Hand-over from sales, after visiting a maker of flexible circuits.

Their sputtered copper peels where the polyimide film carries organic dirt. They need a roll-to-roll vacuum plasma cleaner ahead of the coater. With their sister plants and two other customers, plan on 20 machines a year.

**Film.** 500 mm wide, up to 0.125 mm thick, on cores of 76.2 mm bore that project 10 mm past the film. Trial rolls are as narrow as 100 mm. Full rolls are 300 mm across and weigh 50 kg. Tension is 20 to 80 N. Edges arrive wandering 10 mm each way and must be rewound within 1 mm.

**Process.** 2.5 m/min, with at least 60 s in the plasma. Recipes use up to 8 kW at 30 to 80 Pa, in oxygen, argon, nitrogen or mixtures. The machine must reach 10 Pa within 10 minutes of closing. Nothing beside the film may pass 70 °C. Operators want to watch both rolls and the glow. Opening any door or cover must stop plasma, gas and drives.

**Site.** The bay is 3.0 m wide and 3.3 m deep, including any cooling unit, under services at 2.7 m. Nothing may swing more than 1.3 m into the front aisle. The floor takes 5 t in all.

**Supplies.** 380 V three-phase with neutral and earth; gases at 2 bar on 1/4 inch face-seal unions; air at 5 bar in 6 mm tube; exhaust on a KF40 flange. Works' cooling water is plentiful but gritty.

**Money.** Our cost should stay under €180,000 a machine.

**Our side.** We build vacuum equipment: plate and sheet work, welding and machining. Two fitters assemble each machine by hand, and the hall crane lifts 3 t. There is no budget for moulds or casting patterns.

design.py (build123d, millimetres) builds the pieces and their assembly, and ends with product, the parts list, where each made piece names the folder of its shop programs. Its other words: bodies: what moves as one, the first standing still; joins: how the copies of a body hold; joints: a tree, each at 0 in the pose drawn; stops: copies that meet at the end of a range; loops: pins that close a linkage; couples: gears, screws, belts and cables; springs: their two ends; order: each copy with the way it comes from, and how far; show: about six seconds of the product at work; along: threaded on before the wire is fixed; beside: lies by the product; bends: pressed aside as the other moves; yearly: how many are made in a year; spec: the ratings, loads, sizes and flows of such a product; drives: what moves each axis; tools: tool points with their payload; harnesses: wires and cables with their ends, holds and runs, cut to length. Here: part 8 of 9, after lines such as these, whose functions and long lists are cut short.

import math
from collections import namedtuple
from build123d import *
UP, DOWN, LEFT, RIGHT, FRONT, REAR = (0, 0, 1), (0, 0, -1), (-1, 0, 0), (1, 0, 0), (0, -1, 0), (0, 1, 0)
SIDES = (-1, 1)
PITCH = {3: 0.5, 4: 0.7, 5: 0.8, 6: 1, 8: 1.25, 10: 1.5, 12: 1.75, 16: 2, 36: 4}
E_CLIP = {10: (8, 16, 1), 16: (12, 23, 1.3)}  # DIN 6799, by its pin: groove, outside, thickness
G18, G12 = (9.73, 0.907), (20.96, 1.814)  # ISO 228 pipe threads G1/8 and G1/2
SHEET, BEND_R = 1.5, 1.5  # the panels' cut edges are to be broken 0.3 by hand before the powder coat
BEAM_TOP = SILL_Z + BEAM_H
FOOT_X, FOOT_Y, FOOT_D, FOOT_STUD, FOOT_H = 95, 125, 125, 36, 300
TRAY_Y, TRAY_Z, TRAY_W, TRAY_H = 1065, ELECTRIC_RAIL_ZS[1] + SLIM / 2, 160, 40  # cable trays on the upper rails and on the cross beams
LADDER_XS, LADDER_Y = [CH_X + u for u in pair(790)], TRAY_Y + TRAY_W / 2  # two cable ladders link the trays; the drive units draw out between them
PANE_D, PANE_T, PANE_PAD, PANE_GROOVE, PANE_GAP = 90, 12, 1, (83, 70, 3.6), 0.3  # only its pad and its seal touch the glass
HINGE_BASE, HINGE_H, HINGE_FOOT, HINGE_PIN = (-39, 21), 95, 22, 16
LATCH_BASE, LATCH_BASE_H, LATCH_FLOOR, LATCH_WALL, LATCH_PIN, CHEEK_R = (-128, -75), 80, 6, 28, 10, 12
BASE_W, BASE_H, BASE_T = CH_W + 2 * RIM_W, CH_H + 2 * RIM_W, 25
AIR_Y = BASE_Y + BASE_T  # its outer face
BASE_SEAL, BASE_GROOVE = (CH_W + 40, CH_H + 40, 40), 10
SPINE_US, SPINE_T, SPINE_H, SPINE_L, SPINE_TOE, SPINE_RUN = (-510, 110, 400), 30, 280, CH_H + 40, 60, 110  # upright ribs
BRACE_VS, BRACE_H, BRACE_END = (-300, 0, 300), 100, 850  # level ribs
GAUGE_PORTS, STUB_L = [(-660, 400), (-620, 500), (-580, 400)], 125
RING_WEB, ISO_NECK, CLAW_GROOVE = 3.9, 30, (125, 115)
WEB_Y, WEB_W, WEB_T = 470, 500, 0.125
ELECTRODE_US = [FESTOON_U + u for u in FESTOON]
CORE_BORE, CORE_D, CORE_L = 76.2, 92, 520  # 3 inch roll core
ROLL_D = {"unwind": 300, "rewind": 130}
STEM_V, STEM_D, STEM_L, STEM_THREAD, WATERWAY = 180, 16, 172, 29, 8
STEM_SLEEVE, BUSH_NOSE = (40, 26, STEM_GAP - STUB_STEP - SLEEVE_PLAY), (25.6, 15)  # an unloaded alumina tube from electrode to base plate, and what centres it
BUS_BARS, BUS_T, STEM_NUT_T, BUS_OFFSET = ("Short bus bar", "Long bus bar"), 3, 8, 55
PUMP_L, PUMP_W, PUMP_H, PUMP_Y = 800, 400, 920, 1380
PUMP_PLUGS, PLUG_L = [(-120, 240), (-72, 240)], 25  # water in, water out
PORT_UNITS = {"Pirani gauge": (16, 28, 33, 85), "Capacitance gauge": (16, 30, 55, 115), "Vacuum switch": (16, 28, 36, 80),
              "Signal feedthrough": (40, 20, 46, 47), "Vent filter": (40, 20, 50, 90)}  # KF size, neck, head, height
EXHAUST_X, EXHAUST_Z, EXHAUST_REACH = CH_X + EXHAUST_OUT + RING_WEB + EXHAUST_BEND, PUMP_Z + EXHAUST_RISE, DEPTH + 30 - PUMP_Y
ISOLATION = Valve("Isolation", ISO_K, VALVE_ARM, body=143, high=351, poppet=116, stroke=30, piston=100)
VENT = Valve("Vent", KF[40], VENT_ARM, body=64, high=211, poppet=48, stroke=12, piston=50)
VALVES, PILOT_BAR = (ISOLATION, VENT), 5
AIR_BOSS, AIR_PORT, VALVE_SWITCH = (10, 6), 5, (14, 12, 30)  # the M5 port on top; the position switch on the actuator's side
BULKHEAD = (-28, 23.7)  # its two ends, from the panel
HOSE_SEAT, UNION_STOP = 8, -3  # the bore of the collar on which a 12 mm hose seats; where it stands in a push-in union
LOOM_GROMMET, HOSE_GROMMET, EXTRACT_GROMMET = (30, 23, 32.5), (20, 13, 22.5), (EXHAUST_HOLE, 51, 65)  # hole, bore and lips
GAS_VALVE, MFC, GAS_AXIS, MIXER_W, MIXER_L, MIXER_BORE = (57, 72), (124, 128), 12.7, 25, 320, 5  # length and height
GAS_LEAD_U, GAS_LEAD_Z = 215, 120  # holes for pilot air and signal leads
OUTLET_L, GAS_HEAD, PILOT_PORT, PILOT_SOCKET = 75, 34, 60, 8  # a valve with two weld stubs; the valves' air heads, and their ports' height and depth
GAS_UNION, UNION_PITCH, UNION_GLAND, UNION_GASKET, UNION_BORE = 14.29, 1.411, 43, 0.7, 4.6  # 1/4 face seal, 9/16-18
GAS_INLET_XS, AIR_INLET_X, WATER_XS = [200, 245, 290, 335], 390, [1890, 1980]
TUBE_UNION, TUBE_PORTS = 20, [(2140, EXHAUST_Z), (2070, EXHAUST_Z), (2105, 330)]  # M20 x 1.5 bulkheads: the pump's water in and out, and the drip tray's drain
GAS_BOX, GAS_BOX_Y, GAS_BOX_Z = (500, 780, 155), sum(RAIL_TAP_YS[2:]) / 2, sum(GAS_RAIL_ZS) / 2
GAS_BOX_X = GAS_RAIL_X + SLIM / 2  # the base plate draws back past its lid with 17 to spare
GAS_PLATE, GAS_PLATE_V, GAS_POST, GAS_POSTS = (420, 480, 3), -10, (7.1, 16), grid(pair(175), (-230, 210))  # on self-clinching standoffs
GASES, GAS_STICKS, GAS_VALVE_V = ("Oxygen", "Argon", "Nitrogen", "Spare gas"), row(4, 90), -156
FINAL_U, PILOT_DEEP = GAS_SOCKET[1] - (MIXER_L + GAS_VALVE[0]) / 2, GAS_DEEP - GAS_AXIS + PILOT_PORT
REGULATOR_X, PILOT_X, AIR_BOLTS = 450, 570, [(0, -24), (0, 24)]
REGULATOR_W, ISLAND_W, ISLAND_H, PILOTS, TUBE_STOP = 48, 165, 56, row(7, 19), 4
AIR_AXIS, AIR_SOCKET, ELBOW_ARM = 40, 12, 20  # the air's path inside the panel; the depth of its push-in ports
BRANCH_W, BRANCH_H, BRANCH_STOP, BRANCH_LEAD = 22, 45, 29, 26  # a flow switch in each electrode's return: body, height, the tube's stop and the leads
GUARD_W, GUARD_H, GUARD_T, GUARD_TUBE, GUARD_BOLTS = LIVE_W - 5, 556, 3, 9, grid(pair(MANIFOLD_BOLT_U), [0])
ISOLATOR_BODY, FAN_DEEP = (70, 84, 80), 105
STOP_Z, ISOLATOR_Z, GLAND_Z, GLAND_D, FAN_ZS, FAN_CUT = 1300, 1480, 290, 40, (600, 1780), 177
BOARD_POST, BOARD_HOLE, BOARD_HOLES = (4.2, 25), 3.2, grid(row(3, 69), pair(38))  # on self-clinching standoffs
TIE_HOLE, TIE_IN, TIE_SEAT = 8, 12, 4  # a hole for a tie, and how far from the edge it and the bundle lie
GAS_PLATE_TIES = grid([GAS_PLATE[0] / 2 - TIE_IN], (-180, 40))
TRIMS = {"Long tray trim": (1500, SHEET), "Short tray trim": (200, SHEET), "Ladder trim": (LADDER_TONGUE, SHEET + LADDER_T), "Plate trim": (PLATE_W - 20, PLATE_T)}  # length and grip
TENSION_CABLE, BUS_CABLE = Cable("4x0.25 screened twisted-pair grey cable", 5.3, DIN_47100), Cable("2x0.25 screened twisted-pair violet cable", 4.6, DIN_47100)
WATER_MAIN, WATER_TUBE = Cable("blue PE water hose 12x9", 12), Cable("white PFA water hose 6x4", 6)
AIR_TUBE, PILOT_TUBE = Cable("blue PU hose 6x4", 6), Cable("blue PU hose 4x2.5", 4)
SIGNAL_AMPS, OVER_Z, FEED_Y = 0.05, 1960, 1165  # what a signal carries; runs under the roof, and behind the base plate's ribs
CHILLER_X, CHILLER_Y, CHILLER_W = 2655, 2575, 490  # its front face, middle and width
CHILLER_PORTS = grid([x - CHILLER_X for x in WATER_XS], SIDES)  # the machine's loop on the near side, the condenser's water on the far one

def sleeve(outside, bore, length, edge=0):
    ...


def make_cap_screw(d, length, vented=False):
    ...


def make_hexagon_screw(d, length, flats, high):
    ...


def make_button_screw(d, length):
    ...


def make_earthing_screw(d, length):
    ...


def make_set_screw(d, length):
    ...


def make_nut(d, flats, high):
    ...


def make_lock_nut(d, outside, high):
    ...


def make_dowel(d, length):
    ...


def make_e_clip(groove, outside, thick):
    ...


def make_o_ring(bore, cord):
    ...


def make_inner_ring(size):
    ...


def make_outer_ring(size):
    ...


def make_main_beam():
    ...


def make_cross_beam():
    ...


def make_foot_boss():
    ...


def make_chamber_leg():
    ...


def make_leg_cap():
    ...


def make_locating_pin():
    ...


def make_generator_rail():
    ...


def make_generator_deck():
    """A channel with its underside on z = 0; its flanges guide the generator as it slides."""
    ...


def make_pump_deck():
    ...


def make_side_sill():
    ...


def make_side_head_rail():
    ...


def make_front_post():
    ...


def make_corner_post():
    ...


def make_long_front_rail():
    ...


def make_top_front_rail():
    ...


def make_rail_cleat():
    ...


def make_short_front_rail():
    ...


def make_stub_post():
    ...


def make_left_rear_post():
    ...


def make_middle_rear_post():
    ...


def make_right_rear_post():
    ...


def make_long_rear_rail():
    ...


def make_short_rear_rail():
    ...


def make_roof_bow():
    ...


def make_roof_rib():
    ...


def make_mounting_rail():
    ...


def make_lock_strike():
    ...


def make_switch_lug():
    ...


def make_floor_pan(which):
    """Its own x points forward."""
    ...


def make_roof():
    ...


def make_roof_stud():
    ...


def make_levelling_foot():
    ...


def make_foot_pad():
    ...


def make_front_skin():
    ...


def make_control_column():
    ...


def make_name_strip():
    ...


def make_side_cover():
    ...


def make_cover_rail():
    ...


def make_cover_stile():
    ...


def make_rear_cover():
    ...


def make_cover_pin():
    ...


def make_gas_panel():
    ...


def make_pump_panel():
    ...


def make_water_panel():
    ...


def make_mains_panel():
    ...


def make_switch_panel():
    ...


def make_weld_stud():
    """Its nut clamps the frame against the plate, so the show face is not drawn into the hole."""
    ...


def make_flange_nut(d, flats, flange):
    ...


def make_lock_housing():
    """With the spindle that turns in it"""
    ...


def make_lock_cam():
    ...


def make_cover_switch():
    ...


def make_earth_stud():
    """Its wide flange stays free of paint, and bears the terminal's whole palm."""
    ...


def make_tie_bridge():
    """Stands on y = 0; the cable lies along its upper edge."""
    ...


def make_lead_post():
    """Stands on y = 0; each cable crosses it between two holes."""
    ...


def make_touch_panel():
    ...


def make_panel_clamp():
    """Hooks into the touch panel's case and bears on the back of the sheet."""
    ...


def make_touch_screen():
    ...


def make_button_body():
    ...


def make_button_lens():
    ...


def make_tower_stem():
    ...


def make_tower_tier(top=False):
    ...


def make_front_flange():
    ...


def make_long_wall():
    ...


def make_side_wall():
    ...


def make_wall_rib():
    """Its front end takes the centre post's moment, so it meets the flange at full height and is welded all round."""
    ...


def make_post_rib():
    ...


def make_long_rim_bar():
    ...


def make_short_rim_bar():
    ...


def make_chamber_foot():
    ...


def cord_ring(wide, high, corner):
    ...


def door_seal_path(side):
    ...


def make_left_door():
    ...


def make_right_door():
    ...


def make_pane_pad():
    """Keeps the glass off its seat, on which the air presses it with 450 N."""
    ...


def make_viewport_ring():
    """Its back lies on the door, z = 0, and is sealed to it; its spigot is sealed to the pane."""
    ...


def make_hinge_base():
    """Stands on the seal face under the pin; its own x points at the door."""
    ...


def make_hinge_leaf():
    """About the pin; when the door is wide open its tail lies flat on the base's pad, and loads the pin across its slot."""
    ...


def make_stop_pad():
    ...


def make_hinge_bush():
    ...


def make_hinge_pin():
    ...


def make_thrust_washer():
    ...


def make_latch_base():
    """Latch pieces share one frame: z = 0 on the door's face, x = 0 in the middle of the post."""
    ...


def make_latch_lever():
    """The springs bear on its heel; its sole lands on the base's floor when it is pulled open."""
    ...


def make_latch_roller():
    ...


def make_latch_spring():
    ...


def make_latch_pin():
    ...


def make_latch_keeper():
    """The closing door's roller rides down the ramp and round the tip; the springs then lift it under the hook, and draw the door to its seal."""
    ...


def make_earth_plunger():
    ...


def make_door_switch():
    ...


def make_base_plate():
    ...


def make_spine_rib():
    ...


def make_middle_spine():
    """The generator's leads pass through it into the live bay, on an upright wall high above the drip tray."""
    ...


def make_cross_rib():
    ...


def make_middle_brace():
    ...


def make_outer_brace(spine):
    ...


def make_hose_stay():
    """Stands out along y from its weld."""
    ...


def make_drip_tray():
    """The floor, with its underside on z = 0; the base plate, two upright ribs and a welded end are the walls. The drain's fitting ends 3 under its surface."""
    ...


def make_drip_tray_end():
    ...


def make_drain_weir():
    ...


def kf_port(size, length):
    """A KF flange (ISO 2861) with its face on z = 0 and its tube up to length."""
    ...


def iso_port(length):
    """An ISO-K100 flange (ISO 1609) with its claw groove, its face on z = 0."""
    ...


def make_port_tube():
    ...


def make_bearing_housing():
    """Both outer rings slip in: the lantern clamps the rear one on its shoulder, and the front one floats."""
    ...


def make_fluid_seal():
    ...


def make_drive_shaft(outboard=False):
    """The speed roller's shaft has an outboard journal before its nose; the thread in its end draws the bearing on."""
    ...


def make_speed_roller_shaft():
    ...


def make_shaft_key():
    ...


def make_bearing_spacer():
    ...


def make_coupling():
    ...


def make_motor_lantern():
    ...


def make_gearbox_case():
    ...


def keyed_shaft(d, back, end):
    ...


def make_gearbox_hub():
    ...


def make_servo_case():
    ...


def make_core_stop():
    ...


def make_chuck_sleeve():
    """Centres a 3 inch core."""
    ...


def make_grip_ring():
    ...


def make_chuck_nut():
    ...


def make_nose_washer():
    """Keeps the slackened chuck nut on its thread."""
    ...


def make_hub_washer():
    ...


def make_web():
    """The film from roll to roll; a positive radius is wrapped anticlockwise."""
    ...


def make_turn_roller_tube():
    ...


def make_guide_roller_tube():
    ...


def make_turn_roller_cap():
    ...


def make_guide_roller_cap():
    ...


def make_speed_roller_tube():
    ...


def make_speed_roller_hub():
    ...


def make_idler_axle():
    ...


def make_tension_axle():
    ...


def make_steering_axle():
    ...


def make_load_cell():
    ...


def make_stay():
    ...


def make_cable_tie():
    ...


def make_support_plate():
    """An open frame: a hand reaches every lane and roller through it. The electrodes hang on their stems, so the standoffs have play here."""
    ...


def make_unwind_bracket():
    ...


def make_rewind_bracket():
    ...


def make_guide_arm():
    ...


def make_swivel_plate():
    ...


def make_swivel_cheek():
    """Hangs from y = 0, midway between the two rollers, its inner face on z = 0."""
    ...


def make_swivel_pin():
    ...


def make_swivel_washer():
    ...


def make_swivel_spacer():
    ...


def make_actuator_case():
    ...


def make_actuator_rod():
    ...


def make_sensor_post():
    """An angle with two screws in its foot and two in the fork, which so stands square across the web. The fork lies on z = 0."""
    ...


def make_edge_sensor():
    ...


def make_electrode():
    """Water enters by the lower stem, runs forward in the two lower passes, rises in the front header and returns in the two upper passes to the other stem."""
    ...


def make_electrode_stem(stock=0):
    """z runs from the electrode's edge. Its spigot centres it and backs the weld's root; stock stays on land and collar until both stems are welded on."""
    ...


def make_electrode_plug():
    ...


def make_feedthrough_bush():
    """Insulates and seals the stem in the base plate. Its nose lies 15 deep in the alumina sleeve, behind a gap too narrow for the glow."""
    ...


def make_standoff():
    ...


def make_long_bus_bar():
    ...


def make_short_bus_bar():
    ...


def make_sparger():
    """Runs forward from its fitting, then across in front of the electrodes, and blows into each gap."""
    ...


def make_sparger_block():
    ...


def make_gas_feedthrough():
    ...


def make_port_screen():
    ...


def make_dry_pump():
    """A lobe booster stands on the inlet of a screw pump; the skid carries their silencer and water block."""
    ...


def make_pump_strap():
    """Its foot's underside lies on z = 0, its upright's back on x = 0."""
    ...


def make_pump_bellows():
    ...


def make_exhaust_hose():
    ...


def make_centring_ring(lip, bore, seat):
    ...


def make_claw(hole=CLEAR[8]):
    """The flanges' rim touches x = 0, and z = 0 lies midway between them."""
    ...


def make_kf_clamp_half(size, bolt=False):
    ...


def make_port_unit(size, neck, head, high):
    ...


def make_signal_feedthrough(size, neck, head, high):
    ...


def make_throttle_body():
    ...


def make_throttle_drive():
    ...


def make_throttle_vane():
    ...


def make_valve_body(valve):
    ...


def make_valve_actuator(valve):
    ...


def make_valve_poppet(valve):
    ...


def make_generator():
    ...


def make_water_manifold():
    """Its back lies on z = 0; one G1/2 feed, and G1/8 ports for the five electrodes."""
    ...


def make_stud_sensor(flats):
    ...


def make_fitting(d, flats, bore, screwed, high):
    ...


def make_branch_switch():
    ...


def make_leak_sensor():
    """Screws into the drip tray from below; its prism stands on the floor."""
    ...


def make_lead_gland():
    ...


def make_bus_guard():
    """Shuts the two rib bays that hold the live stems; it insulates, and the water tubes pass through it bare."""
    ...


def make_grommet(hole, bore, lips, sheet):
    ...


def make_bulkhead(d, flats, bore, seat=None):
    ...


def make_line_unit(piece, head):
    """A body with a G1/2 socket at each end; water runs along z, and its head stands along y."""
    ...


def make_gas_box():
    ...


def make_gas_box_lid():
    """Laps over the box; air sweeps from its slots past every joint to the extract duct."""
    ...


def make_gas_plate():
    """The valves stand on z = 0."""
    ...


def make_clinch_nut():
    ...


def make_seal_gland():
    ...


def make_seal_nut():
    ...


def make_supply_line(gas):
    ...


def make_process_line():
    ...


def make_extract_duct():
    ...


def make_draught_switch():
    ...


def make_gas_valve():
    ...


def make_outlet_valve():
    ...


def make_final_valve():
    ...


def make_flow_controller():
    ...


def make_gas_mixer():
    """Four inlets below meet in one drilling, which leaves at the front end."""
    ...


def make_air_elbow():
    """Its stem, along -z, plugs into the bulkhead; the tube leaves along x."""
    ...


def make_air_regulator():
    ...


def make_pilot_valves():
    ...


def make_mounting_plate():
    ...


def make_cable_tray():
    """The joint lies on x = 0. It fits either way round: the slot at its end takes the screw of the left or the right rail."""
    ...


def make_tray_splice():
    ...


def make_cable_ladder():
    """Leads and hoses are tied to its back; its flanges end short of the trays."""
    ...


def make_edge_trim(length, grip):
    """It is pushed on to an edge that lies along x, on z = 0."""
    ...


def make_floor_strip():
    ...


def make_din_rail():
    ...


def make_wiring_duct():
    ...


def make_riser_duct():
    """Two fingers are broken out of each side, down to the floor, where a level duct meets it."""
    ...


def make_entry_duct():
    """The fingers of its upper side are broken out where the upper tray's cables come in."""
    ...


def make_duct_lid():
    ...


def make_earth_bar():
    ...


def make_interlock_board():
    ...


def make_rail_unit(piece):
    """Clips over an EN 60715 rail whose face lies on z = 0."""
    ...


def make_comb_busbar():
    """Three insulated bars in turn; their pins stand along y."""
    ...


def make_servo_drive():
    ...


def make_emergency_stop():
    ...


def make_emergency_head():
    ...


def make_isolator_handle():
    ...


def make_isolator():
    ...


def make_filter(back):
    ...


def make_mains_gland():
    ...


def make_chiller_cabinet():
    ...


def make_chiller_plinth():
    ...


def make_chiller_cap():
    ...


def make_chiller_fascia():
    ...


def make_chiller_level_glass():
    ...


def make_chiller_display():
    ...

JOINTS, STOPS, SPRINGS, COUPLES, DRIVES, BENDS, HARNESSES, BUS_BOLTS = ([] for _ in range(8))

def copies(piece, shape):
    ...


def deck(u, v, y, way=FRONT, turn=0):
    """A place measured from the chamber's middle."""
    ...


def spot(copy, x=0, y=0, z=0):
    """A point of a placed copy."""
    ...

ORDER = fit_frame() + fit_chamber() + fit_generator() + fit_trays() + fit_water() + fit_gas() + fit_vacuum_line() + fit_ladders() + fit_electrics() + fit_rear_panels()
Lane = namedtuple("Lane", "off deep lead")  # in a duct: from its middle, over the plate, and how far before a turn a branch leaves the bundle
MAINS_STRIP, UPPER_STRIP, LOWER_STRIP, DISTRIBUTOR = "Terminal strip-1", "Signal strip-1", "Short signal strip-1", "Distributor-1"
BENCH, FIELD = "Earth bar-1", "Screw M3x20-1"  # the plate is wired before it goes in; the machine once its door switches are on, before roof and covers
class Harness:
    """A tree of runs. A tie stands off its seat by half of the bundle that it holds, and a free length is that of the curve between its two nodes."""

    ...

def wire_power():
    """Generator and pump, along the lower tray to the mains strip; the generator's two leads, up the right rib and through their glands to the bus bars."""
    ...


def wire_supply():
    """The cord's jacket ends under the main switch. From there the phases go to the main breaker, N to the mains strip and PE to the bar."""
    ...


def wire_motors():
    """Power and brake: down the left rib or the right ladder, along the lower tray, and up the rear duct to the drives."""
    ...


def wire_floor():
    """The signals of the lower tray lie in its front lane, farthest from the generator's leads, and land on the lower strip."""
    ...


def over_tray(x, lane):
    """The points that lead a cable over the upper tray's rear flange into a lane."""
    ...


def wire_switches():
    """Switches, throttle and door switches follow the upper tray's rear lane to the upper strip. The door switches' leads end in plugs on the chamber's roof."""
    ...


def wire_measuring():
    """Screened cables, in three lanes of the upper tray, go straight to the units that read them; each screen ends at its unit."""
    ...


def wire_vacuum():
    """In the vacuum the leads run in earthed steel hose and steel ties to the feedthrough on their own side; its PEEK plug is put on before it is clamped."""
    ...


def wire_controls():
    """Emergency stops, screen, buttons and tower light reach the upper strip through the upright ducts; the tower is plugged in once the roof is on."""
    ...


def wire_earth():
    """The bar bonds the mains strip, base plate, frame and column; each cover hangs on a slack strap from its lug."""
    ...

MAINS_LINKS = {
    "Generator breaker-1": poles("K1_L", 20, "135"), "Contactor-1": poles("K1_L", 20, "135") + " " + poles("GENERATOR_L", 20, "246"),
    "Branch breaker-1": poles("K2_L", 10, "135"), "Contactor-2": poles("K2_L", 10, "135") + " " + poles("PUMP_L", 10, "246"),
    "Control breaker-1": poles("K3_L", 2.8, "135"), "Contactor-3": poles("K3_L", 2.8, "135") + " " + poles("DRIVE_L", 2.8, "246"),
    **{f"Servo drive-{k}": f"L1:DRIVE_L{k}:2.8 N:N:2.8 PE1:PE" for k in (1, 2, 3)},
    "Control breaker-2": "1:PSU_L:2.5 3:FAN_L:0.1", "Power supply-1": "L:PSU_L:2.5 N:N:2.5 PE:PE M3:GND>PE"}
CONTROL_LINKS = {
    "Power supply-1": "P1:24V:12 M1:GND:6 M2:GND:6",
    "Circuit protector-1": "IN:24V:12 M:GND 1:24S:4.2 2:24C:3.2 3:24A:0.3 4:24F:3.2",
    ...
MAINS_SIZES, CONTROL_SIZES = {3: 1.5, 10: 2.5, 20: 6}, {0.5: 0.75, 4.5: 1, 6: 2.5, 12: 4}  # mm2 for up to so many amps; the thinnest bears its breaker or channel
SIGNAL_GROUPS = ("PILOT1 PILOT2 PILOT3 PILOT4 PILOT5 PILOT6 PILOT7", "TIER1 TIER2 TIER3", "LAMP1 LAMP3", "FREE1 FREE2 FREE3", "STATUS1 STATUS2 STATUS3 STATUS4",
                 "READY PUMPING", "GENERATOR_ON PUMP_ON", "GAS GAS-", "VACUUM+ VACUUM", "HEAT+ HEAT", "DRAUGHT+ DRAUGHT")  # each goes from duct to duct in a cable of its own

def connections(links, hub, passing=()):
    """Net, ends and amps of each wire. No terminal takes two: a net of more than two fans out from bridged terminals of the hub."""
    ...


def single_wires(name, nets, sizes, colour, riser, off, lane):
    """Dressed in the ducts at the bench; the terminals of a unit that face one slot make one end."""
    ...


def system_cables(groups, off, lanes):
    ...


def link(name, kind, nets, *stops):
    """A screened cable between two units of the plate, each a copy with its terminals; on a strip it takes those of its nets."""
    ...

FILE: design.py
def wire_plate():
    single_wires("Plate, mains", connections(MAINS_LINKS, MAINS_STRIP), MAINS_SIZES, "black", 1, -6, Lane(-6, 22, 25))
    control = connections(CONTROL_LINKS, DISTRIBUTOR, ["FLOW5"])
    system_cables([[control.pop(net)[0] for net in nets.split()] for nets in SIGNAL_GROUPS], -14, dict.fromkeys((1, 2, 3), Lane(2, 40, 70)))
    single_wires("Plate, 24 V", control, CONTROL_SIZES, "dark blue", 0, 14, Lane(-15, 44, 20))
    link("tensions", TENSION_CABLE, "TENSION1 TENSION1- TENSION2 TENSION2-", ("Tension amplifier-1", "T1 C1 T2 C2 S2"), ("Analogue module-4", "I2 C2 I3 C3 S2")).across(Lane(8, 55, 0))
    bus_in, bus_out, nets = "A1 B1 S1", "A2 B2 S2", "BUS2A BUS2B"  # RS-485: one line to the throttle, one through the drives to pump and generator
    link("throttle bus", BUS_CABLE, "BUS1A BUS1B", ("PLC-1", bus_in), (UPPER_STRIP, "")).across(Lane(-2, 17, 0))
    link("drive bus", BUS_CABLE, nets, ("PLC-1", bus_out), ("Servo drive-3", bus_in)).across(Lane(4, 16, 0))
    for k in (3, 2):
        h = link(f"drive link {k}", BUS_CABLE, nets, (f"Servo drive-{k}", bus_out), (f"Servo drive-{k - 1}", bus_in))
        start, stop = h.ends
        h.lead(start, (h.nodes[start][0] + h.nodes[stop][0]) / 2 + Vector(0, 0, 45), stop)
    link("floor bus", BUS_CABLE, nets, ("Servo drive-1", bus_out), (LOWER_STRIP, "")).descend(0, -16, {2: Lane(8, 30, 100), 3: Lane(4, 30, 100)})


# ---------------------------------------------------------------- Wiring: air and water

def hose(name, kind, after, start, stop):
    """A hose between two fittings, each a copy with its point and way out; it is still to be led."""
    h = Harness(name, after)
    ends = [h.on(copy, "fitting", point, out, which) for which, (copy, point, out) in (("in", start), ("out", stop))]
    h.cable(kind, *ends)
    return h, *ends


def pipe_water():
    """Chiller, strainer, supply manifold, the electrodes side by side, each with its flow switch, and the return. The pump takes the works' water."""
    def feed(k):
        return f"Feed fitting-{k}", (0, 0, TUBE_STOP), UP

    def union(k):
        return f"Tube bulkhead-{k}", (0, 0, UNION_STOP), DOWN

    for k, (word, side, fitting, stop, apex) in enumerate((("supply", -1, "Water fitting", TUBE_STOP, 1066), ("return", 1, "Branch flow switch", BRANCH_STOP, 1083))):
        nipple = ("Chiller cabinet-1", (CHILLER_PORTS[2 * k][0], -CHILLER_W / 2 - PLUG_L, EXHAUST_Z), FRONT)
        h, start, end = hose(f"Chiller {word}", WATER_MAIN, "Chiller cabinet-1", nipple, (f"Water bulkhead-{k + 1}", (0, 0, BULKHEAD[1]), UP))
        h.lead(start, (h.nodes[start][0] + h.nodes[end][0]) / 2 - Vector(0, 0, 40), end)
        h, start, end = hose(f"Water {word}", WATER_MAIN, FIELD, feed(k + 1), feed(k + 4))
        stay, ladder = deck(SPINE_US[2], side * BRACE_VS[2], FEED_Y).position, h.ladder(1, k + 1)
        over = h.nodes[ladder[2 + 3 * k]][0] + Vector(-40, 35, 150)
        h.lead(start, stay - Vector(330, 10, 0), h.hold("grommet", stay, RIGHT, by=f"Lead grommet-{k + 1}"), over, *ladder[2 + 3 * k:0:-1], (WATER_XS[k], 1300, EXHAUST_Z - 10), end)
        h, start, end = hose(f"Pump {word}", WATER_MAIN, FIELD, ("Dry pump-1", (PUMP_L / 2 + PLUG_L, *PUMP_PLUGS[k]), RIGHT), union(k + 1))
        h.lead(start, (TUBE_PORTS[k][0] - 110, h.nodes[start][0].Y + 120, 510), end)
        for n, u in enumerate(ELECTRODE_US):
            port = f"{fitting}-{(15 if k == 0 else 5) - n}"
            h, start, end = hose(f"Electrode {n + 1} {word}", WATER_TUBE, BUS_BOLTS[-1], (port, (0, 0, stop), UP), (f"Water fitting-{2 * n + k + 1}", (0, 0, TUBE_STOP), UP))
            h.ends[start]["after"] = port  # the guard is slid over the tubes first
            h.lead(start, deck(u, side * (STEM_V + BRACE_VS[2]) / 2, apex).position, deck(u, side * STEM_V, AIR_Y + BRACE_H + 30).position, end)
    h, start, end = hose("Drain", WATER_MAIN, FIELD, feed(3), union(3))
    h.lead(start, (1280, FEED_Y - 5, 635), (1750, FEED_Y + 5, 560), h.ladder(1, 0)[0], (1930, 1260, TUBE_PORTS[2][1] + 5), end)

def pipe_air():
    """Air passes bulkhead, elbow and regulator to seven pilots, which work the gas, isolation and vent valves."""
    def pilot(h, k):
        return h.on("Pilot valves-1", "fitting", (PILOTS[k], 20, ISLAND_H - PILOT_SOCKET), UP, f"port {k + 1}")

    reach, stop = REGULATOR_W / 2 - AIR_SOCKET, GAS_HEAD / 2 - PILOT_SOCKET
    for name, start, end in (("Air inlet", ("Air elbow-1", (ELBOW_ARM - AIR_SOCKET, 0, 0), RIGHT), ("Air regulator-1", (-reach, 0, AIR_AXIS), LEFT)),
                             ("Air feed", ("Air regulator-1", (reach, 0, AIR_AXIS), RIGHT), ("Pilot valves-1", (AIR_SOCKET - ISLAND_W / 2, 0, AIR_AXIS), LEFT))):
        h, start, end = hose(name, AIR_TUBE, "Pilot valves-1", start, end)
        h.lead(start, end)
    for k in range(1, len(GASES) + 1):
        h, start, end = hose(f"Gas valve link {k}", PILOT_TUBE, "Gas plate-1", *((f"{piece} valve-{k}", (stop, 0, PILOT_PORT), RIGHT) for piece in ("Gas", "Outlet")))
        h.lead(start, *(h.nodes[name][0] + Vector(0, 38, 45 * side) for name, side in ((start, 1), (end, -1))), end)
    h, way_in = Harness("Gas pilots"), Vector(GAS_BOX_X + PILOT_DEEP, GAS_BOX_Y + GAS_LEAD_U, GAS_BOX_Z - GAS_BOX[1] / 2)
    gather, spread = h.fork((PILOT_X - 110, way_in.Y + 20, EXHAUST_Z + 35), RIGHT), h.fork(way_in + Vector(0, 0, 45), UP)
    h.lead(gather, way_in + Vector(90, 0, -150), way_in, spread, cover="spiral")
    heads = [h.on(f"Gas valve-{k + 1}", "fitting", (0, -stop, PILOT_PORT), FRONT) for k in range(len(GASES))] + [h.on("Final valve-1", "fitting", (0, stop, PILOT_PORT), REAR)]
    for k, head in enumerate(heads):
        port, below = pilot(h, k), h.nodes[head][0] - Vector(0, -40, 90)
        ties = [h.tie("Gas plate-1", spot("Gas plate-1", GAS_PLATE[0] / 2 - TIE_SEAT, y), UP, RIGHT) for _, y in GAS_PLATE_TIES]
        h.lead(port, gather)
        h.lead(spread, *ties + [h.nodes[head][0] + Vector(0, 280, 0)] if head is heads[-1] else [below], head)
        h.cable(PILOT_TUBE, port, head)
    h = Harness("Valve pilots")
    floor, (isolation, vent) = h.bridges("pump deck"), (h.on(f"Air fitting-{k + 1}", "fitting", (0, 0, TUBE_STOP)) for k in range(len(VALVES)))
    for k, head in enumerate((isolation, vent)):
        h.lead(port := pilot(h, len(heads) + k), *floor)
        h.cable(PILOT_TUBE, port, head)
    h.lead(floor[-1], (480, 1190, 360), *h.ladder(0, 1)[1:], *over_tray(360, 1), *h.tray(TRAY_Z, 1)[2:4], (950, 1150, OVER_Z + 15), isolation)
    h.lead(floor[-1], (660, LADDER_Y - 10, 335), *h.tray(BEAM_TOP, 1)[3:7], (1550, 1100, 400), h.spine(2, face=RIGHT)[0], (1640, 1215, 860), vent)


for lay in (wire_power, wire_supply, wire_motors, wire_floor, wire_switches, wire_measuring, wire_vacuum, wire_controls, wire_earth, wire_plate, pipe_water, pipe_air):
    lay()

if __name__ == "__main__":
    assembly = Compound(children=[
        *copies("Main beam", make_main_beam()),  # Main beam
        *copies("Cross beam", make_cross_beam()),  # Cross beam
        *copies("Foot boss", make_foot_boss()),  # Foot boss
        *copies("Chamber leg", make_chamber_leg()),  # Chamber leg
        *copies("Leg cap", make_leg_cap()),  # Leg cap
        *copies("Generator rail", make_generator_rail()),  # Generator rail
        *copies("Generator deck", make_generator_deck()),  # Generator deck
        *copies("Pump deck", make_pump_deck()),  # Pump deck
        *copies("Side sill", make_side_sill()),  # Side sill
        *copies("Side head rail", make_side_head_rail()),  # Side head rail
        *copies("Front post", make_front_post()),  # Front post
        *copies("Corner post", make_corner_post()),  # Corner post
        *copies("Long front rail", make_long_front_rail()),  # Long front rail
        *copies("Top front rail", make_top_front_rail()),  # Top front rail
        *copies("Rail cleat", make_rail_cleat()),  # Rail cleat
        *copies("Short front rail", make_short_front_rail()),  # Short front rail
        *copies("Left rear post", make_left_rear_post()),  # Left rear post
        *copies("Middle rear post", make_middle_rear_post()),  # Middle rear post
        *copies("Right rear post", make_right_rear_post()),  # Right rear post
        *copies("Stub post", make_stub_post()),  # Stub post
        *copies("Long rear rail", make_long_rear_rail()),  # Long rear rail
        *copies("Short rear rail", make_short_rear_rail()),  # Short rear rail
        *copies("Roof bow", make_roof_bow()),  # Roof bow
        *copies("Mounting rail", make_mounting_rail()),  # Mounting rail
        *copies("Lock strike", make_lock_strike()),  # Lock strike
        *copies("Switch lug", make_switch_lug()),  # Switch lug
        *copies("Left floor pan", make_floor_pan("Left")),  # Left floor pan
        *copies("Middle floor pan", make_floor_pan("Middle")),  # Middle floor pan
        *copies("Right floor pan", make_floor_pan("Right")),  # Right floor pan
        *copies("Roof", make_roof()),  # Roof
        *copies("Roof rib", make_roof_rib()),  # Roof rib
        *copies("Levelling foot", make_levelling_foot()),  # Levelling foot
        *copies("Foot pad", make_foot_pad()),  # Foot pad
        *copies("Front skin", make_front_skin()),  # Front skin
        *copies("Control column", make_control_column()),  # Control column
        *copies("Name strip", make_name_strip()),  # Name strip
        *copies("Side cover", make_side_cover()),  # Side cover
        *copies("Cover rail", make_cover_rail()),  # Cover rail
        *copies("Cover stile", make_cover_stile()),  # Cover stile
        *copies("Rear cover", make_rear_cover()),  # Rear cover
        *copies("Cover pin", make_cover_pin()),  # Cover pin
        *copies("Gas panel", make_gas_panel()),  # Gas panel
        *copies("Pump panel", make_pump_panel()),  # Pump panel
        *copies("Water panel", make_water_panel()),  # Water panel
        *copies("Mains panel", make_mains_panel()),  # Mains panel
        *copies("Switch panel", make_switch_panel()),  # Switch panel
        *copies("Weld stud", make_weld_stud()),  # Weld stud
        *copies("Roof stud", make_roof_stud()),  # Roof stud
        *copies("Locating pin", make_locating_pin()),  # Locating pin
        *copies("Nut M4", make_nut(4, 7, 3.2)),  # Nut M4
        *copies("Nut M8", make_nut(8, 13, 6.8)),  # Nut M8
        *copies("Flange nut M6", make_flange_nut(6, 10, 14.2)),  # Flange nut M6
        *copies("Flange nut M8", make_flange_nut(8, 13, 17.9)),  # Flange nut M8
        *copies("Flange nut M12", make_flange_nut(12, 18, 26)),  # Flange nut M12
        *copies("Foot nut", make_nut(FOOT_STUD, 55, 18)),  # Foot nut
        *copies("Panel nut", make_nut(22, 27, 5)),  # Panel nut
        *copies("Lock housing", make_lock_housing()),  # Lock housing
        *copies("Lock cam", make_lock_cam()),  # Lock cam
        *copies("Cover switch", make_cover_switch()),  # Cover switch
        *copies("Thin nut M10", make_nut(10, 16, 5)),  # Thin nut M10
        *copies("Earth stud", make_earth_stud()),  # Earth stud
        *copies("Tie bridge", make_tie_bridge()),  # Tie bridge
        *copies("Lead post", make_lead_post()),  # Lead post
        *copies("Touch panel", make_touch_panel()),  # Touch panel
        *copies("Panel clamp", make_panel_clamp()),  # Panel clamp
        *copies("Touch screen", make_touch_screen()),  # Touch screen
        *copies("Start button", make_button_body()),  # Start button
        *copies("Reset button", make_button_body()),  # Reset button
        *copies("Green lens", make_button_lens()),  # Green lens
        *copies("Blue lens", make_button_lens()),  # Blue lens
        *copies("Tower stem", make_tower_stem()),  # Tower stem
        *copies("Green tier", make_tower_tier()),  # Green tier
        *copies("Yellow tier", make_tower_tier()),  # Yellow tier
        *copies("Red tier", make_tower_tier(top=True)),  # Red tier
        *copies("Front flange", make_front_flange()),  # Front flange
        *copies("Long wall", make_long_wall()),  # Long wall
        *copies("Side wall", make_side_wall()),  # Side wall
        *copies("Wall rib", make_wall_rib()),  # Wall rib
        *copies("Post rib", make_post_rib()),  # Post rib
        *copies("Long rim bar", make_long_rim_bar()),  # Long rim bar
        *copies("Short rim bar", make_short_rim_bar()),  # Short rim bar
        *copies("Chamber foot", make_chamber_foot()),  # Chamber foot
        *copies("Left door", make_left_door()),  # Left door
        *copies("Right door", make_right_door()),  # Right door
        *copies("Left door seal", cord_ring(*door_seal_path(-1))),  # Left door seal
        *copies("Right door seal", cord_ring(*door_seal_path(1))),  # Right door seal
        *copies("Viewport pane", make_dowel(PANE_D, PANE_T)),  # Viewport pane
        *copies("Pane pad", make_pane_pad()),  # Pane pad
        *copies("Viewport ring", make_viewport_ring()),  # Viewport ring
        *copies("Hinge base", make_hinge_base()),  # Hinge base
        *copies("Hinge leaf", make_hinge_leaf()),  # Hinge leaf
        *copies("Stop pad", make_stop_pad()),  # Stop pad
        *copies("Hinge bush", make_hinge_bush()),  # Hinge bush
        *copies("Hinge pin", make_hinge_pin()),  # Hinge pin
        *copies("Thrust washer", make_thrust_washer()),  # Thrust washer
        *copies("Clip 12", make_e_clip(*E_CLIP[HINGE_PIN])),  # Clip 12
        *copies("Clip 8", make_e_clip(*E_CLIP[LATCH_PIN])),  # Clip 8
        *copies("Latch base", make_latch_base()),  # Latch base
        *copies("Latch lever", make_latch_lever()),  # Latch lever
        *copies("Latch roller", make_latch_roller()),  # Latch roller
        *copies("Latch spring", make_latch_spring()),  # Latch spring
        *copies("Latch pin", make_latch_pin()),  # Latch pin
        *copies("Latch keeper", make_latch_keeper()),  # Latch keeper
        *copies("Door magnet", make_dowel(10, 5)),  # Door magnet
        *copies("Earth plunger", make_earth_plunger()),  # Earth plunger
        *copies("Door switch", make_door_switch()),  # Door switch
        *copies("Base plate", make_base_plate()),  # Base plate
        *copies("Base seal", cord_ring(*BASE_SEAL)),  # Base seal
        *copies("Spine rib", make_spine_rib()),  # Spine rib
        *copies("Middle spine", make_middle_spine()),  # Middle spine
        *copies("Cross rib", make_cross_rib()),  # Cross rib
        *copies("Middle brace", make_middle_brace()),  # Middle brace
        *copies("Outer brace", make_outer_brace(SPINE_US[0])),  # Outer brace
        *copies("Long outer brace", make_outer_brace(SPINE_US[2])),  # Long outer brace
        *copies("Hose stay", make_hose_stay()),  # Hose stay
        *copies("Drip tray", make_drip_tray()),  # Drip tray
        *copies("Drip tray end", make_drip_tray_end()),  # Drip tray end
        *copies("KF16 stub", kf_port(16, STUB_L + BASE_T)),  # KF16 stub
        *copies("KF40 stub", kf_port(40, STUB_L + BASE_T)),  # KF40 stub
        *copies("ISO100 flange", iso_port(ISO_NECK)),  # ISO100 flange
        *copies("Port tube", make_port_tube()),  # Port tube
        *copies("Bearing housing", make_bearing_housing()),  # Bearing housing
        *copies("Fluid seal", make_fluid_seal()),  # Fluid seal
        *copies("Drive shaft", make_drive_shaft()),  # Drive shaft
        *copies("Shaft key", make_shaft_key()),  # Shaft key
        *copies("Bearing spacer", make_bearing_spacer()),  # Bearing spacer
        *copies("Lock nut M45", make_lock_nut(45, 65, 14)),  # Lock nut M45
        *copies("Lock nut M35", make_lock_nut(35, 52, 12)),  # Lock nut M35
        *copies("Lock nut M30", make_lock_nut(30, 45, 12)),  # Lock nut M30
        *copies("Coupling", make_coupling()),  # Coupling
        *copies("Set screw M6x16", make_set_screw(6, 16)),  # Set screw M6x16
        *copies("Motor lantern", make_motor_lantern()),  # Motor lantern
        *copies("Gearbox case", make_gearbox_case()),  # Gearbox case
        *copies("Gearbox shaft", keyed_shaft(16, -17.8, 37)),  # Gearbox shaft
        *copies("Gearbox hub", make_gearbox_hub()),  # Gearbox hub
        *copies("Servo case", make_servo_case()),  # Servo case
        *copies("Servo shaft", keyed_shaft(14, -102, 30)),  # Servo shaft
        *copies("Core stop", make_core_stop()),  # Core stop
        *copies("Chuck sleeve", make_chuck_sleeve()),  # Chuck sleeve
        *copies("Grip ring", make_grip_ring()),  # Grip ring
        *copies("Chuck nut", make_chuck_nut()),  # Chuck nut
        *copies("Nose washer", make_nose_washer()),  # Nose washer
        *copies("Hub washer", make_hub_washer()),  # Hub washer
        *copies("Roll core", sleeve(CORE_D, CORE_BORE, CORE_L)),  # Roll core
        *copies("Unwind roll", sleeve(ROLL_D["unwind"], CORE_D, WEB_W)),  # Unwind roll
        *copies("Rewind roll", sleeve(ROLL_D["rewind"], CORE_D, WEB_W)),  # Rewind roll
        *copies("Web", make_web()),  # Web
        *copies("Turn roller tube", make_turn_roller_tube()),  # Turn roller tube
        *copies("Guide roller tube", make_guide_roller_tube()),  # Guide roller tube
        *copies("Turn roller cap", make_turn_roller_cap()),  # Turn roller cap
        *copies("Guide roller cap", make_guide_roller_cap()),  # Guide roller cap
        *copies("Speed roller tube", make_speed_roller_tube()),  # Speed roller tube
        *copies("Speed roller hub", make_speed_roller_hub()),  # Speed roller hub
        *copies("Idler axle", make_idler_axle()),  # Idler axle
        *copies("Tension axle", make_tension_axle()),  # Tension axle
        *copies("Steering axle", make_steering_axle()),  # Steering axle
        *copies("Load cell", make_load_cell()),  # Load cell
        *copies("Stay", make_stay()),  # Stay
        *copies("Cable tie", make_cable_tie()),  # Cable tie
        *copies("Support plate", make_support_plate()),  # Support plate
        *copies("Unwind bracket", make_unwind_bracket()),  # Unwind bracket
        *copies("Rewind bracket", make_rewind_bracket()),  # Rewind bracket
        *copies("Guide arm", make_guide_arm()),  # Guide arm
        *copies("Swivel plate", make_swivel_plate()),  # Swivel plate
        *copies("Swivel cheek", make_swivel_cheek()),  # Swivel cheek
        *copies("Swivel pin", make_swivel_pin()),  # Swivel pin
        *copies("Swivel washer", make_swivel_washer()),  # Swivel washer
        *copies("Swivel spacer", make_swivel_spacer()),  # Swivel spacer
        *copies("Actuator case", make_actuator_case()),  # Actuator case
        *copies("Actuator rod", make_actuator_rod()),  # Actuator rod
        *copies("Sensor post", make_sensor_post()),  # Sensor post
        *copies("Edge sensor", make_edge_sensor()),  # Edge sensor
        *copies("Electrode", make_electrode()),  # Electrode
        *copies("Electrode stem", make_electrode_stem()),  # Electrode stem
        *copies("Electrode plug", make_electrode_plug()),  # Electrode plug
        *copies("Feedthrough bush", make_feedthrough_bush()),  # Feedthrough bush
        *copies("Stem sleeve", sleeve(*STEM_SLEEVE, 0.5)),  # Stem sleeve
        *copies("Standoff", make_standoff()),  # Standoff
        *copies("Long bus bar", make_long_bus_bar()),  # Long bus bar
        *copies("Short bus bar", make_short_bus_bar()),  # Short bus bar
        *copies("Stem nut", make_nut(STEM_D, 24, STEM_NUT_T)),  # Stem nut
        *copies("Sparger", make_sparger()),  # Sparger
        *copies("Sparger block", make_sparger_block()),  # Sparger block
        *copies("Gas feedthrough", make_gas_feedthrough()),  # Gas feedthrough
        *copies("Feedthrough nut", make_nut(25.4, 36, 10)),  # Feedthrough nut
        *copies("Port screen", make_port_screen()),  # Port screen
        *copies("Dry pump", make_dry_pump()),  # Dry pump
        *copies("Pump strap", make_pump_strap()),  # Pump strap
        *copies("Throttle body", make_throttle_body()),  # Throttle body
        *copies("Throttle drive", make_throttle_drive()),  # Throttle drive
        *copies("Throttle vane", make_throttle_vane()),  # Throttle vane
        *copies("Isolation valve body", make_valve_body(ISOLATION)),  # Isolation valve body
        *copies("Isolation valve actuator", make_valve_actuator(ISOLATION)),  # Isolation valve actuator
        *copies("Isolation poppet", make_valve_poppet(ISOLATION)),  # Isolation poppet
        *copies("Vent valve body", make_valve_body(VENT)),  # Vent valve body
        *copies("Vent valve actuator", make_valve_actuator(VENT)),  # Vent valve actuator
        *copies("Vent poppet", make_valve_poppet(VENT)),  # Vent poppet
        *copies("Air fitting", make_fitting(AIR_PORT, 10, 4, 4, 18)),  # Air fitting
        *copies("Pump bellows", make_pump_bellows()),  # Pump bellows
        *copies("Exhaust hose", make_exhaust_hose()),  # Exhaust hose
        *copies("ISO100 ring", make_centring_ring(101.9, 99, 107.3)),  # ISO100 ring
        *copies("KF40 ring", make_centring_ring(41, 40, 42)),  # KF40 ring
        *copies("KF16 ring", make_centring_ring(17, 16, 18)),  # KF16 ring
        *copies("ISO100 seal", make_o_ring(107.3, 5.3)),  # ISO100 seal
        *copies("KF40 seal", make_o_ring(42, 5)),  # KF40 seal
        *copies("KF16 seal", make_o_ring(18, 5)),  # KF16 seal
        *copies("Claw", make_claw()),  # Claw
        *copies("Tapped claw", make_claw(8)),  # Tapped claw
        *copies("KF40 clamp half", make_kf_clamp_half(40)),  # KF40 clamp half
        *copies("KF40 clamp bolt half", make_kf_clamp_half(40, bolt=True)),  # KF40 clamp bolt half
        *copies("KF16 clamp half", make_kf_clamp_half(16)),  # KF16 clamp half
        *copies("KF16 clamp bolt half", make_kf_clamp_half(16, bolt=True)),  # KF16 clamp bolt half
        *copies("Pirani gauge", make_port_unit(*PORT_UNITS["Pirani gauge"])),  # Pirani gauge
        *copies("Capacitance gauge", make_port_unit(*PORT_UNITS["Capacitance gauge"])),  # Capacitance gauge
        *copies("Vacuum switch", make_port_unit(*PORT_UNITS["Vacuum switch"])),  # Vacuum switch
        *copies("Signal feedthrough", make_signal_feedthrough(*PORT_UNITS["Signal feedthrough"])),  # Signal feedthrough
        *copies("Vent filter", make_port_unit(*PORT_UNITS["Vent filter"])),  # Vent filter
        *copies("Generator", make_generator()),  # Generator
        *copies("Water manifold", make_water_manifold()),  # Water manifold
        *copies("Manifold plug", make_dowel(12, 10)),  # Manifold plug
        *copies("Temperature probe", make_stud_sensor(10)),  # Temperature probe
        *copies("Thermal cut-out", make_stud_sensor(16)),  # Thermal cut-out
        *copies("Water fitting", make_fitting(G18[0], 14, 6, 6, 20)),  # Water fitting
        *copies("Branch flow switch", make_branch_switch()),  # Branch flow switch
        *copies("Leak sensor", make_leak_sensor()),  # Leak sensor
        *copies("Drain weir", make_drain_weir()),  # Drain weir
        *copies("Lead gland", make_lead_gland()),  # Lead gland
        *copies("Feed fitting", make_fitting(G12[0], 24, 12, 12, 32)),  # Feed fitting
        *copies("Bus guard", make_bus_guard()),  # Bus guard
        *copies("Loom grommet", make_grommet(*LOOM_GROMMET, SHEET)),  # Loom grommet
        *copies("Lead grommet", make_grommet(*HOSE_GROMMET, GUARD_T)),  # Lead grommet
        *copies("Extract grommet", make_grommet(*EXTRACT_GROMMET, SHEET)),  # Extract grommet
        *copies("Gas bulkhead", make_bulkhead(GAS_UNION, 19, UNION_BORE)),  # Gas bulkhead
        *copies("Air bulkhead", make_bulkhead(GAS_UNION, 19, 6)),  # Air bulkhead
        *copies("Air elbow", make_air_elbow()),  # Air elbow
        *copies("Water bulkhead", make_bulkhead(G12[0], 27, 10, BULKHEAD[1] - 1)),  # Water bulkhead
        *copies("Bulkhead nut", make_nut(GAS_UNION, 19, 5)),  # Bulkhead nut
        *copies("Water bulkhead nut", make_nut(G12[0], 27, 6)),  # Water bulkhead nut
        *copies("Tube bulkhead", make_bulkhead(TUBE_UNION, 24, WATER_MAIN.d, UNION_STOP)),  # Tube bulkhead
        *copies("Tube bulkhead nut", make_nut(TUBE_UNION, 24, 5)),  # Tube bulkhead nut
        *copies("Strainer", make_line_unit("Strainer", 24)),  # Strainer
        *copies("Flow switch", make_line_unit("Flow switch", 26)),  # Flow switch
        *copies("Gas box", make_gas_box()),  # Gas box
        *copies("Gas valve", make_gas_valve()),  # Gas valve
        *copies("Outlet valve", make_outlet_valve()),  # Outlet valve
        *copies("Final valve", make_final_valve()),  # Final valve
        *copies("Flow controller", make_flow_controller()),  # Flow controller
        *copies("Gas mixer", make_gas_mixer()),  # Gas mixer
        *copies("Gas box lid", make_gas_box_lid()),  # Gas box lid
        *copies("Gas plate", make_gas_plate()),  # Gas plate
        *copies("Gas post", sleeve(GAS_POST[0], 5, GAS_POST[1])),  # Gas post
        *copies("Clinch nut M5", make_clinch_nut()),  # Clinch nut M5
        *copies("Oxygen line", make_supply_line("Oxygen")),  # Oxygen line
        *copies("Argon line", make_supply_line("Argon")),  # Argon line
        *copies("Nitrogen line", make_supply_line("Nitrogen")),  # Nitrogen line
        *copies("Spare gas line", make_supply_line("Spare gas")),  # Spare gas line

        *copies("Process line", make_process_line()),  # Process line
        *copies("Extract duct", make_extract_duct()),  # Extract duct
        *copies("Seal gland", make_seal_gland()),  # Seal gland
        *copies("Seal nut", make_seal_nut()),  # Seal nut
        *copies("Seal gasket", sleeve(11.9, 5.6, UNION_GASKET)),  # Seal gasket
        *copies("Draught switch", make_draught_switch()),  # Draught switch
        *copies("Air regulator", make_air_regulator()),  # Air regulator
        *copies("Pilot valves", make_pilot_valves()),  # Pilot valves
        *copies("Mounting plate", make_mounting_plate()),  # Mounting plate
        *copies("Cable tray", make_cable_tray()),  # Cable tray
        *copies("Tray splice", make_tray_splice()),  # Tray splice
        *copies("Long tray trim", make_edge_trim(*TRIMS["Long tray trim"])),  # Long tray trim
        *copies("Short tray trim", make_edge_trim(*TRIMS["Short tray trim"])),  # Short tray trim
        *copies("Ladder trim", make_edge_trim(*TRIMS["Ladder trim"])),  # Ladder trim
        *copies("Plate trim", make_edge_trim(*TRIMS["Plate trim"])),  # Plate trim
        *copies("Floor strip", make_floor_strip()),  # Floor strip
        *copies("Cable ladder", make_cable_ladder()),  # Cable ladder
        *copies("DIN rail", make_din_rail()),  # DIN rail
        *copies("Entry duct", make_entry_duct()),  # Entry duct
        *copies("Wiring duct", make_wiring_duct()),  # Wiring duct
        *copies("Riser duct", make_riser_duct()),  # Riser duct
        *copies("Duct lid", make_duct_lid()),  # Duct lid
        *copies("Earth bar", make_earth_bar()),  # Earth bar
        *copies("Interlock board", make_interlock_board()),  # Interlock board
        *copies("Speed roller shaft", make_speed_roller_shaft()),  # Speed roller shaft
        *copies("Board post", sleeve(BOARD_POST[0], 3, BOARD_POST[1])),  # Board post
        *copies("Button screw M3x8", make_button_screw(3, 8)),  # Button screw M3x8
        *copies("Main breaker", make_rail_unit("Main breaker")),  # Main breaker
        *copies("Generator breaker", make_rail_unit("Generator breaker")),  # Generator breaker
        *copies("Branch breaker", make_rail_unit("Branch breaker")),  # Branch breaker
        *copies("Control breaker", make_rail_unit("Control breaker")),  # Control breaker
        *copies("Circuit protector", make_rail_unit("Circuit protector")),  # Circuit protector
        *copies("Contactor", make_rail_unit("Contactor")),  # Contactor
        *copies("Power supply", make_rail_unit("Power supply")),  # Power supply
        *copies("Safety relay", make_rail_unit("Safety relay")),  # Safety relay
        *copies("PLC", make_rail_unit("PLC")),  # PLC
        *copies("Digital module", make_rail_unit("Digital module")),  # Digital module
        *copies("Analogue module", make_rail_unit("Analogue module")),  # Analogue module
        *copies("Brake relay", make_rail_unit("Brake relay")),  # Brake relay
        *copies("Tension amplifier", make_rail_unit("Tension amplifier")),  # Tension amplifier
        *copies("Stepper driver", make_rail_unit("Stepper driver")),  # Stepper driver
        *copies("Terminal strip", make_rail_unit("Terminal strip")),  # Terminal strip
        *copies("Signal strip", make_rail_unit("Signal strip")),  # Signal strip
        *copies("Short signal strip", make_rail_unit("Short signal strip")),  # Short signal strip
        *copies("Distributor", make_rail_unit("Distributor")),  # Distributor
        *copies("Comb busbar", make_comb_busbar()),  # Comb busbar
        *copies("End stop", make_rail_unit("End stop")),  # End stop
        *copies("Servo drive", make_servo_drive()),  # Servo drive
        *copies("Emergency stop", make_emergency_stop()),  # Emergency stop
        *copies("Emergency head", make_emergency_head()),  # Emergency head
        *copies("Isolator handle", make_isolator_handle()),  # Isolator handle
        *copies("Isolator", make_isolator()),  # Isolator
        *copies("Filter fan", make_filter(FAN_DEEP)),  # Filter fan
        *copies("Outlet filter", make_filter(25)),  # Outlet filter
        *copies("Mains gland", make_mains_gland()),  # Mains gland
        *copies("Gland nut", make_nut(GLAND_D, 46, 5)),  # Gland nut
        *copies("Chiller cabinet", make_chiller_cabinet()),  # Chiller cabinet
        *copies("Chiller plinth", make_chiller_plinth()),  # Chiller plinth
        *copies("Chiller cap", make_chiller_cap()),  # Chiller cap
        *copies("Chiller fascia", make_chiller_fascia()),  # Chiller fascia
        *copies("Chiller level glass", make_chiller_level_glass()),  # Chiller level glass
        *copies("Chiller display", make_chiller_display()),  # Chiller display
        *copies("Bearing 6004 inner", make_inner_ring(6004)),  # Bearing 6004 inner
        *copies("Bearing 6004 outer", make_outer_ring(6004)),  # Bearing 6004 outer
        *copies("Bearing 6010 inner", make_inner_ring(6010)),  # Bearing 6010 inner
        *copies("Bearing 6010 outer", make_outer_ring(6010)),  # Bearing 6010 outer
        *copies("Bearing 6009 inner", make_inner_ring(6009)),  # Bearing 6009 inner
        *copies("Bearing 6009 outer", make_outer_ring(6009)),  # Bearing 6009 outer
        *copies("Bearing 6206 inner", make_inner_ring(6206)),  # Bearing 6206 inner
        *copies("Bearing 6206 outer", make_outer_ring(6206)),  # Bearing 6206 outer
        *copies("Black screw M6x20", make_cap_screw(6, 20)),  # Black screw M6x20
        *copies("Black screw M8x25", make_cap_screw(8, 25)),  # Black screw M8x25
        *copies("Black screw M10x30", make_cap_screw(10, 30)),  # Black screw M10x30
        *copies("Button screw M4x8", make_button_screw(4, 8)),  # Button screw M4x8
        *copies("Button screw M4x16", make_button_screw(4, 16)),  # Button screw M4x16
        *copies("Button screw M5x8", make_button_screw(5, 8)),  # Button screw M5x8
        *copies("Earthing screw M5x8", make_earthing_screw(5, 8)),  # Earthing screw M5x8
        *copies("Dowel 6x20", make_dowel(6, 20)),  # Dowel 6x20
        *copies("Dowel 8x40", make_dowel(8, 40)),  # Dowel 8x40
        *copies("Dowel 8x50", make_dowel(8, 50)),  # Dowel 8x50
        *copies("Dowel 12x50", make_dowel(12, 50)),  # Dowel 12x50
        *copies("O ring 20x2.5", make_o_ring(20, 2.5)),  # O ring 20x2.5
        *copies("O ring 30x3", make_o_ring(30, 3)),  # O ring 30x3
        *copies("O ring 36x3", make_o_ring(36, 3)),  # O ring 36x3
        *copies("O ring 70x5", make_o_ring(70, 5)),  # O ring 70x5
        *copies("O ring 80x3", make_o_ring(80, 3)),  # O ring 80x3
        *copies("O ring 112x5", make_o_ring(112, 5)),  # O ring 112x5
        *copies("O ring 130x5", make_o_ring(130, 5)),  # O ring 130x5
        *copies("Screw M3x20", make_cap_screw(3, 20)),  # Screw M3x20
        *copies("Screw M5x16", make_cap_screw(5, 16)),  # Screw M5x16
        *copies("Screw M5x25", make_cap_screw(5, 25)),  # Screw M5x25
        *copies("Screw M6x8", make_cap_screw(6, 8)),  # Screw M6x8
        *copies("Screw M6x10", make_cap_screw(6, 10)),  # Screw M6x10
        *copies("Screw M6x16", make_cap_screw(6, 16)),  # Screw M6x16
        *copies("Screw M6x25", make_cap_screw(6, 25)),  # Screw M6x25
        *copies("Screw M8x12", make_cap_screw(8, 12)),  # Screw M8x12
        *copies("Hexagon screw M8x16", make_hexagon_screw(8, 16, 13, 5.3)),  # Hexagon screw M8x16
        *copies("Screw M8x16", make_cap_screw(8, 16)),  # Screw M8x16
        *copies("Screw M8x40", make_cap_screw(8, 40)),  # Screw M8x40
        *copies("Screw M10x30", make_cap_screw(10, 30)),  # Screw M10x30
        *copies("Screw M12x30", make_cap_screw(12, 30)),  # Screw M12x30
        *copies("Screw M12x50", make_cap_screw(12, 50)),  # Screw M12x50
        *copies("Vented screw M5x16", make_cap_screw(5, 16, vented=True)),  # Vented screw M5x16
        *copies("Vented screw M5x12", make_cap_screw(5, 12, vented=True)),  # Vented screw M5x12
        *copies("Vented screw M5x35", make_cap_screw(5, 35, vented=True)),  # Vented screw M5x35
        *copies("Vented screw M6x30", make_cap_screw(6, 30, vented=True)),  # Vented screw M6x30
        *copies("Vented screw M8x20", make_cap_screw(8, 20, vented=True)),  # Vented screw M8x20
        *copies("Vented screw M8x25", make_cap_screw(8, 25, vented=True)),  # Vented screw M8x25
        *copies("Vented screw M8x35", make_cap_screw(8, 35, vented=True)),  # Vented screw M8x35
    ])


def made(folder, material, finish, **more):
    return {"folder": folder, "material": material, "finish": finish, **more}


def bought(name, material, finish, grams, **more):
    return {"bought": name, "material": material, "finish": finish, "grams": grams, **more}


def thread(d, start, end, place=(0, 0), pitch=None, male=False):
    return {"male": male, "d": d, "pitch": pitch or PITCH[d], "from": [*place, start], "to": [*place, end]}


def union_threads(length):
    """The male face seal ends of a gas unit."""
    return [{**thread(GAS_UNION, 0, 0, pitch=UNION_PITCH, male=True), "from": [0, side * (length / 2 - 14), GAS_AXIS], "to": [0, side * length / 2, GAS_AXIS]} for side in SIDES]


def mate(copy, name, point=(0, 0, 0), way=DOWN):
    return [copy, name, list(spot(copy, *point)), list(spot(copy, *way) - spot(copy))]


SERVO, GEARBOX = "AC servo motor 60 flange, 0.4 kW, 3000 rpm, brake", "planetary gearbox, 60 square, 20:1, 55 N m, keyed hub"
ACTUATOR = "bellows-sealed linear actuator, stepper and lead screw, stroke 34, 300 N, 24 V, with limit switches"
THROTTLE = "butterfly control valve ISO-K100, stepper motor actuator 2 N m with built-in controller, 24 V 40 W"
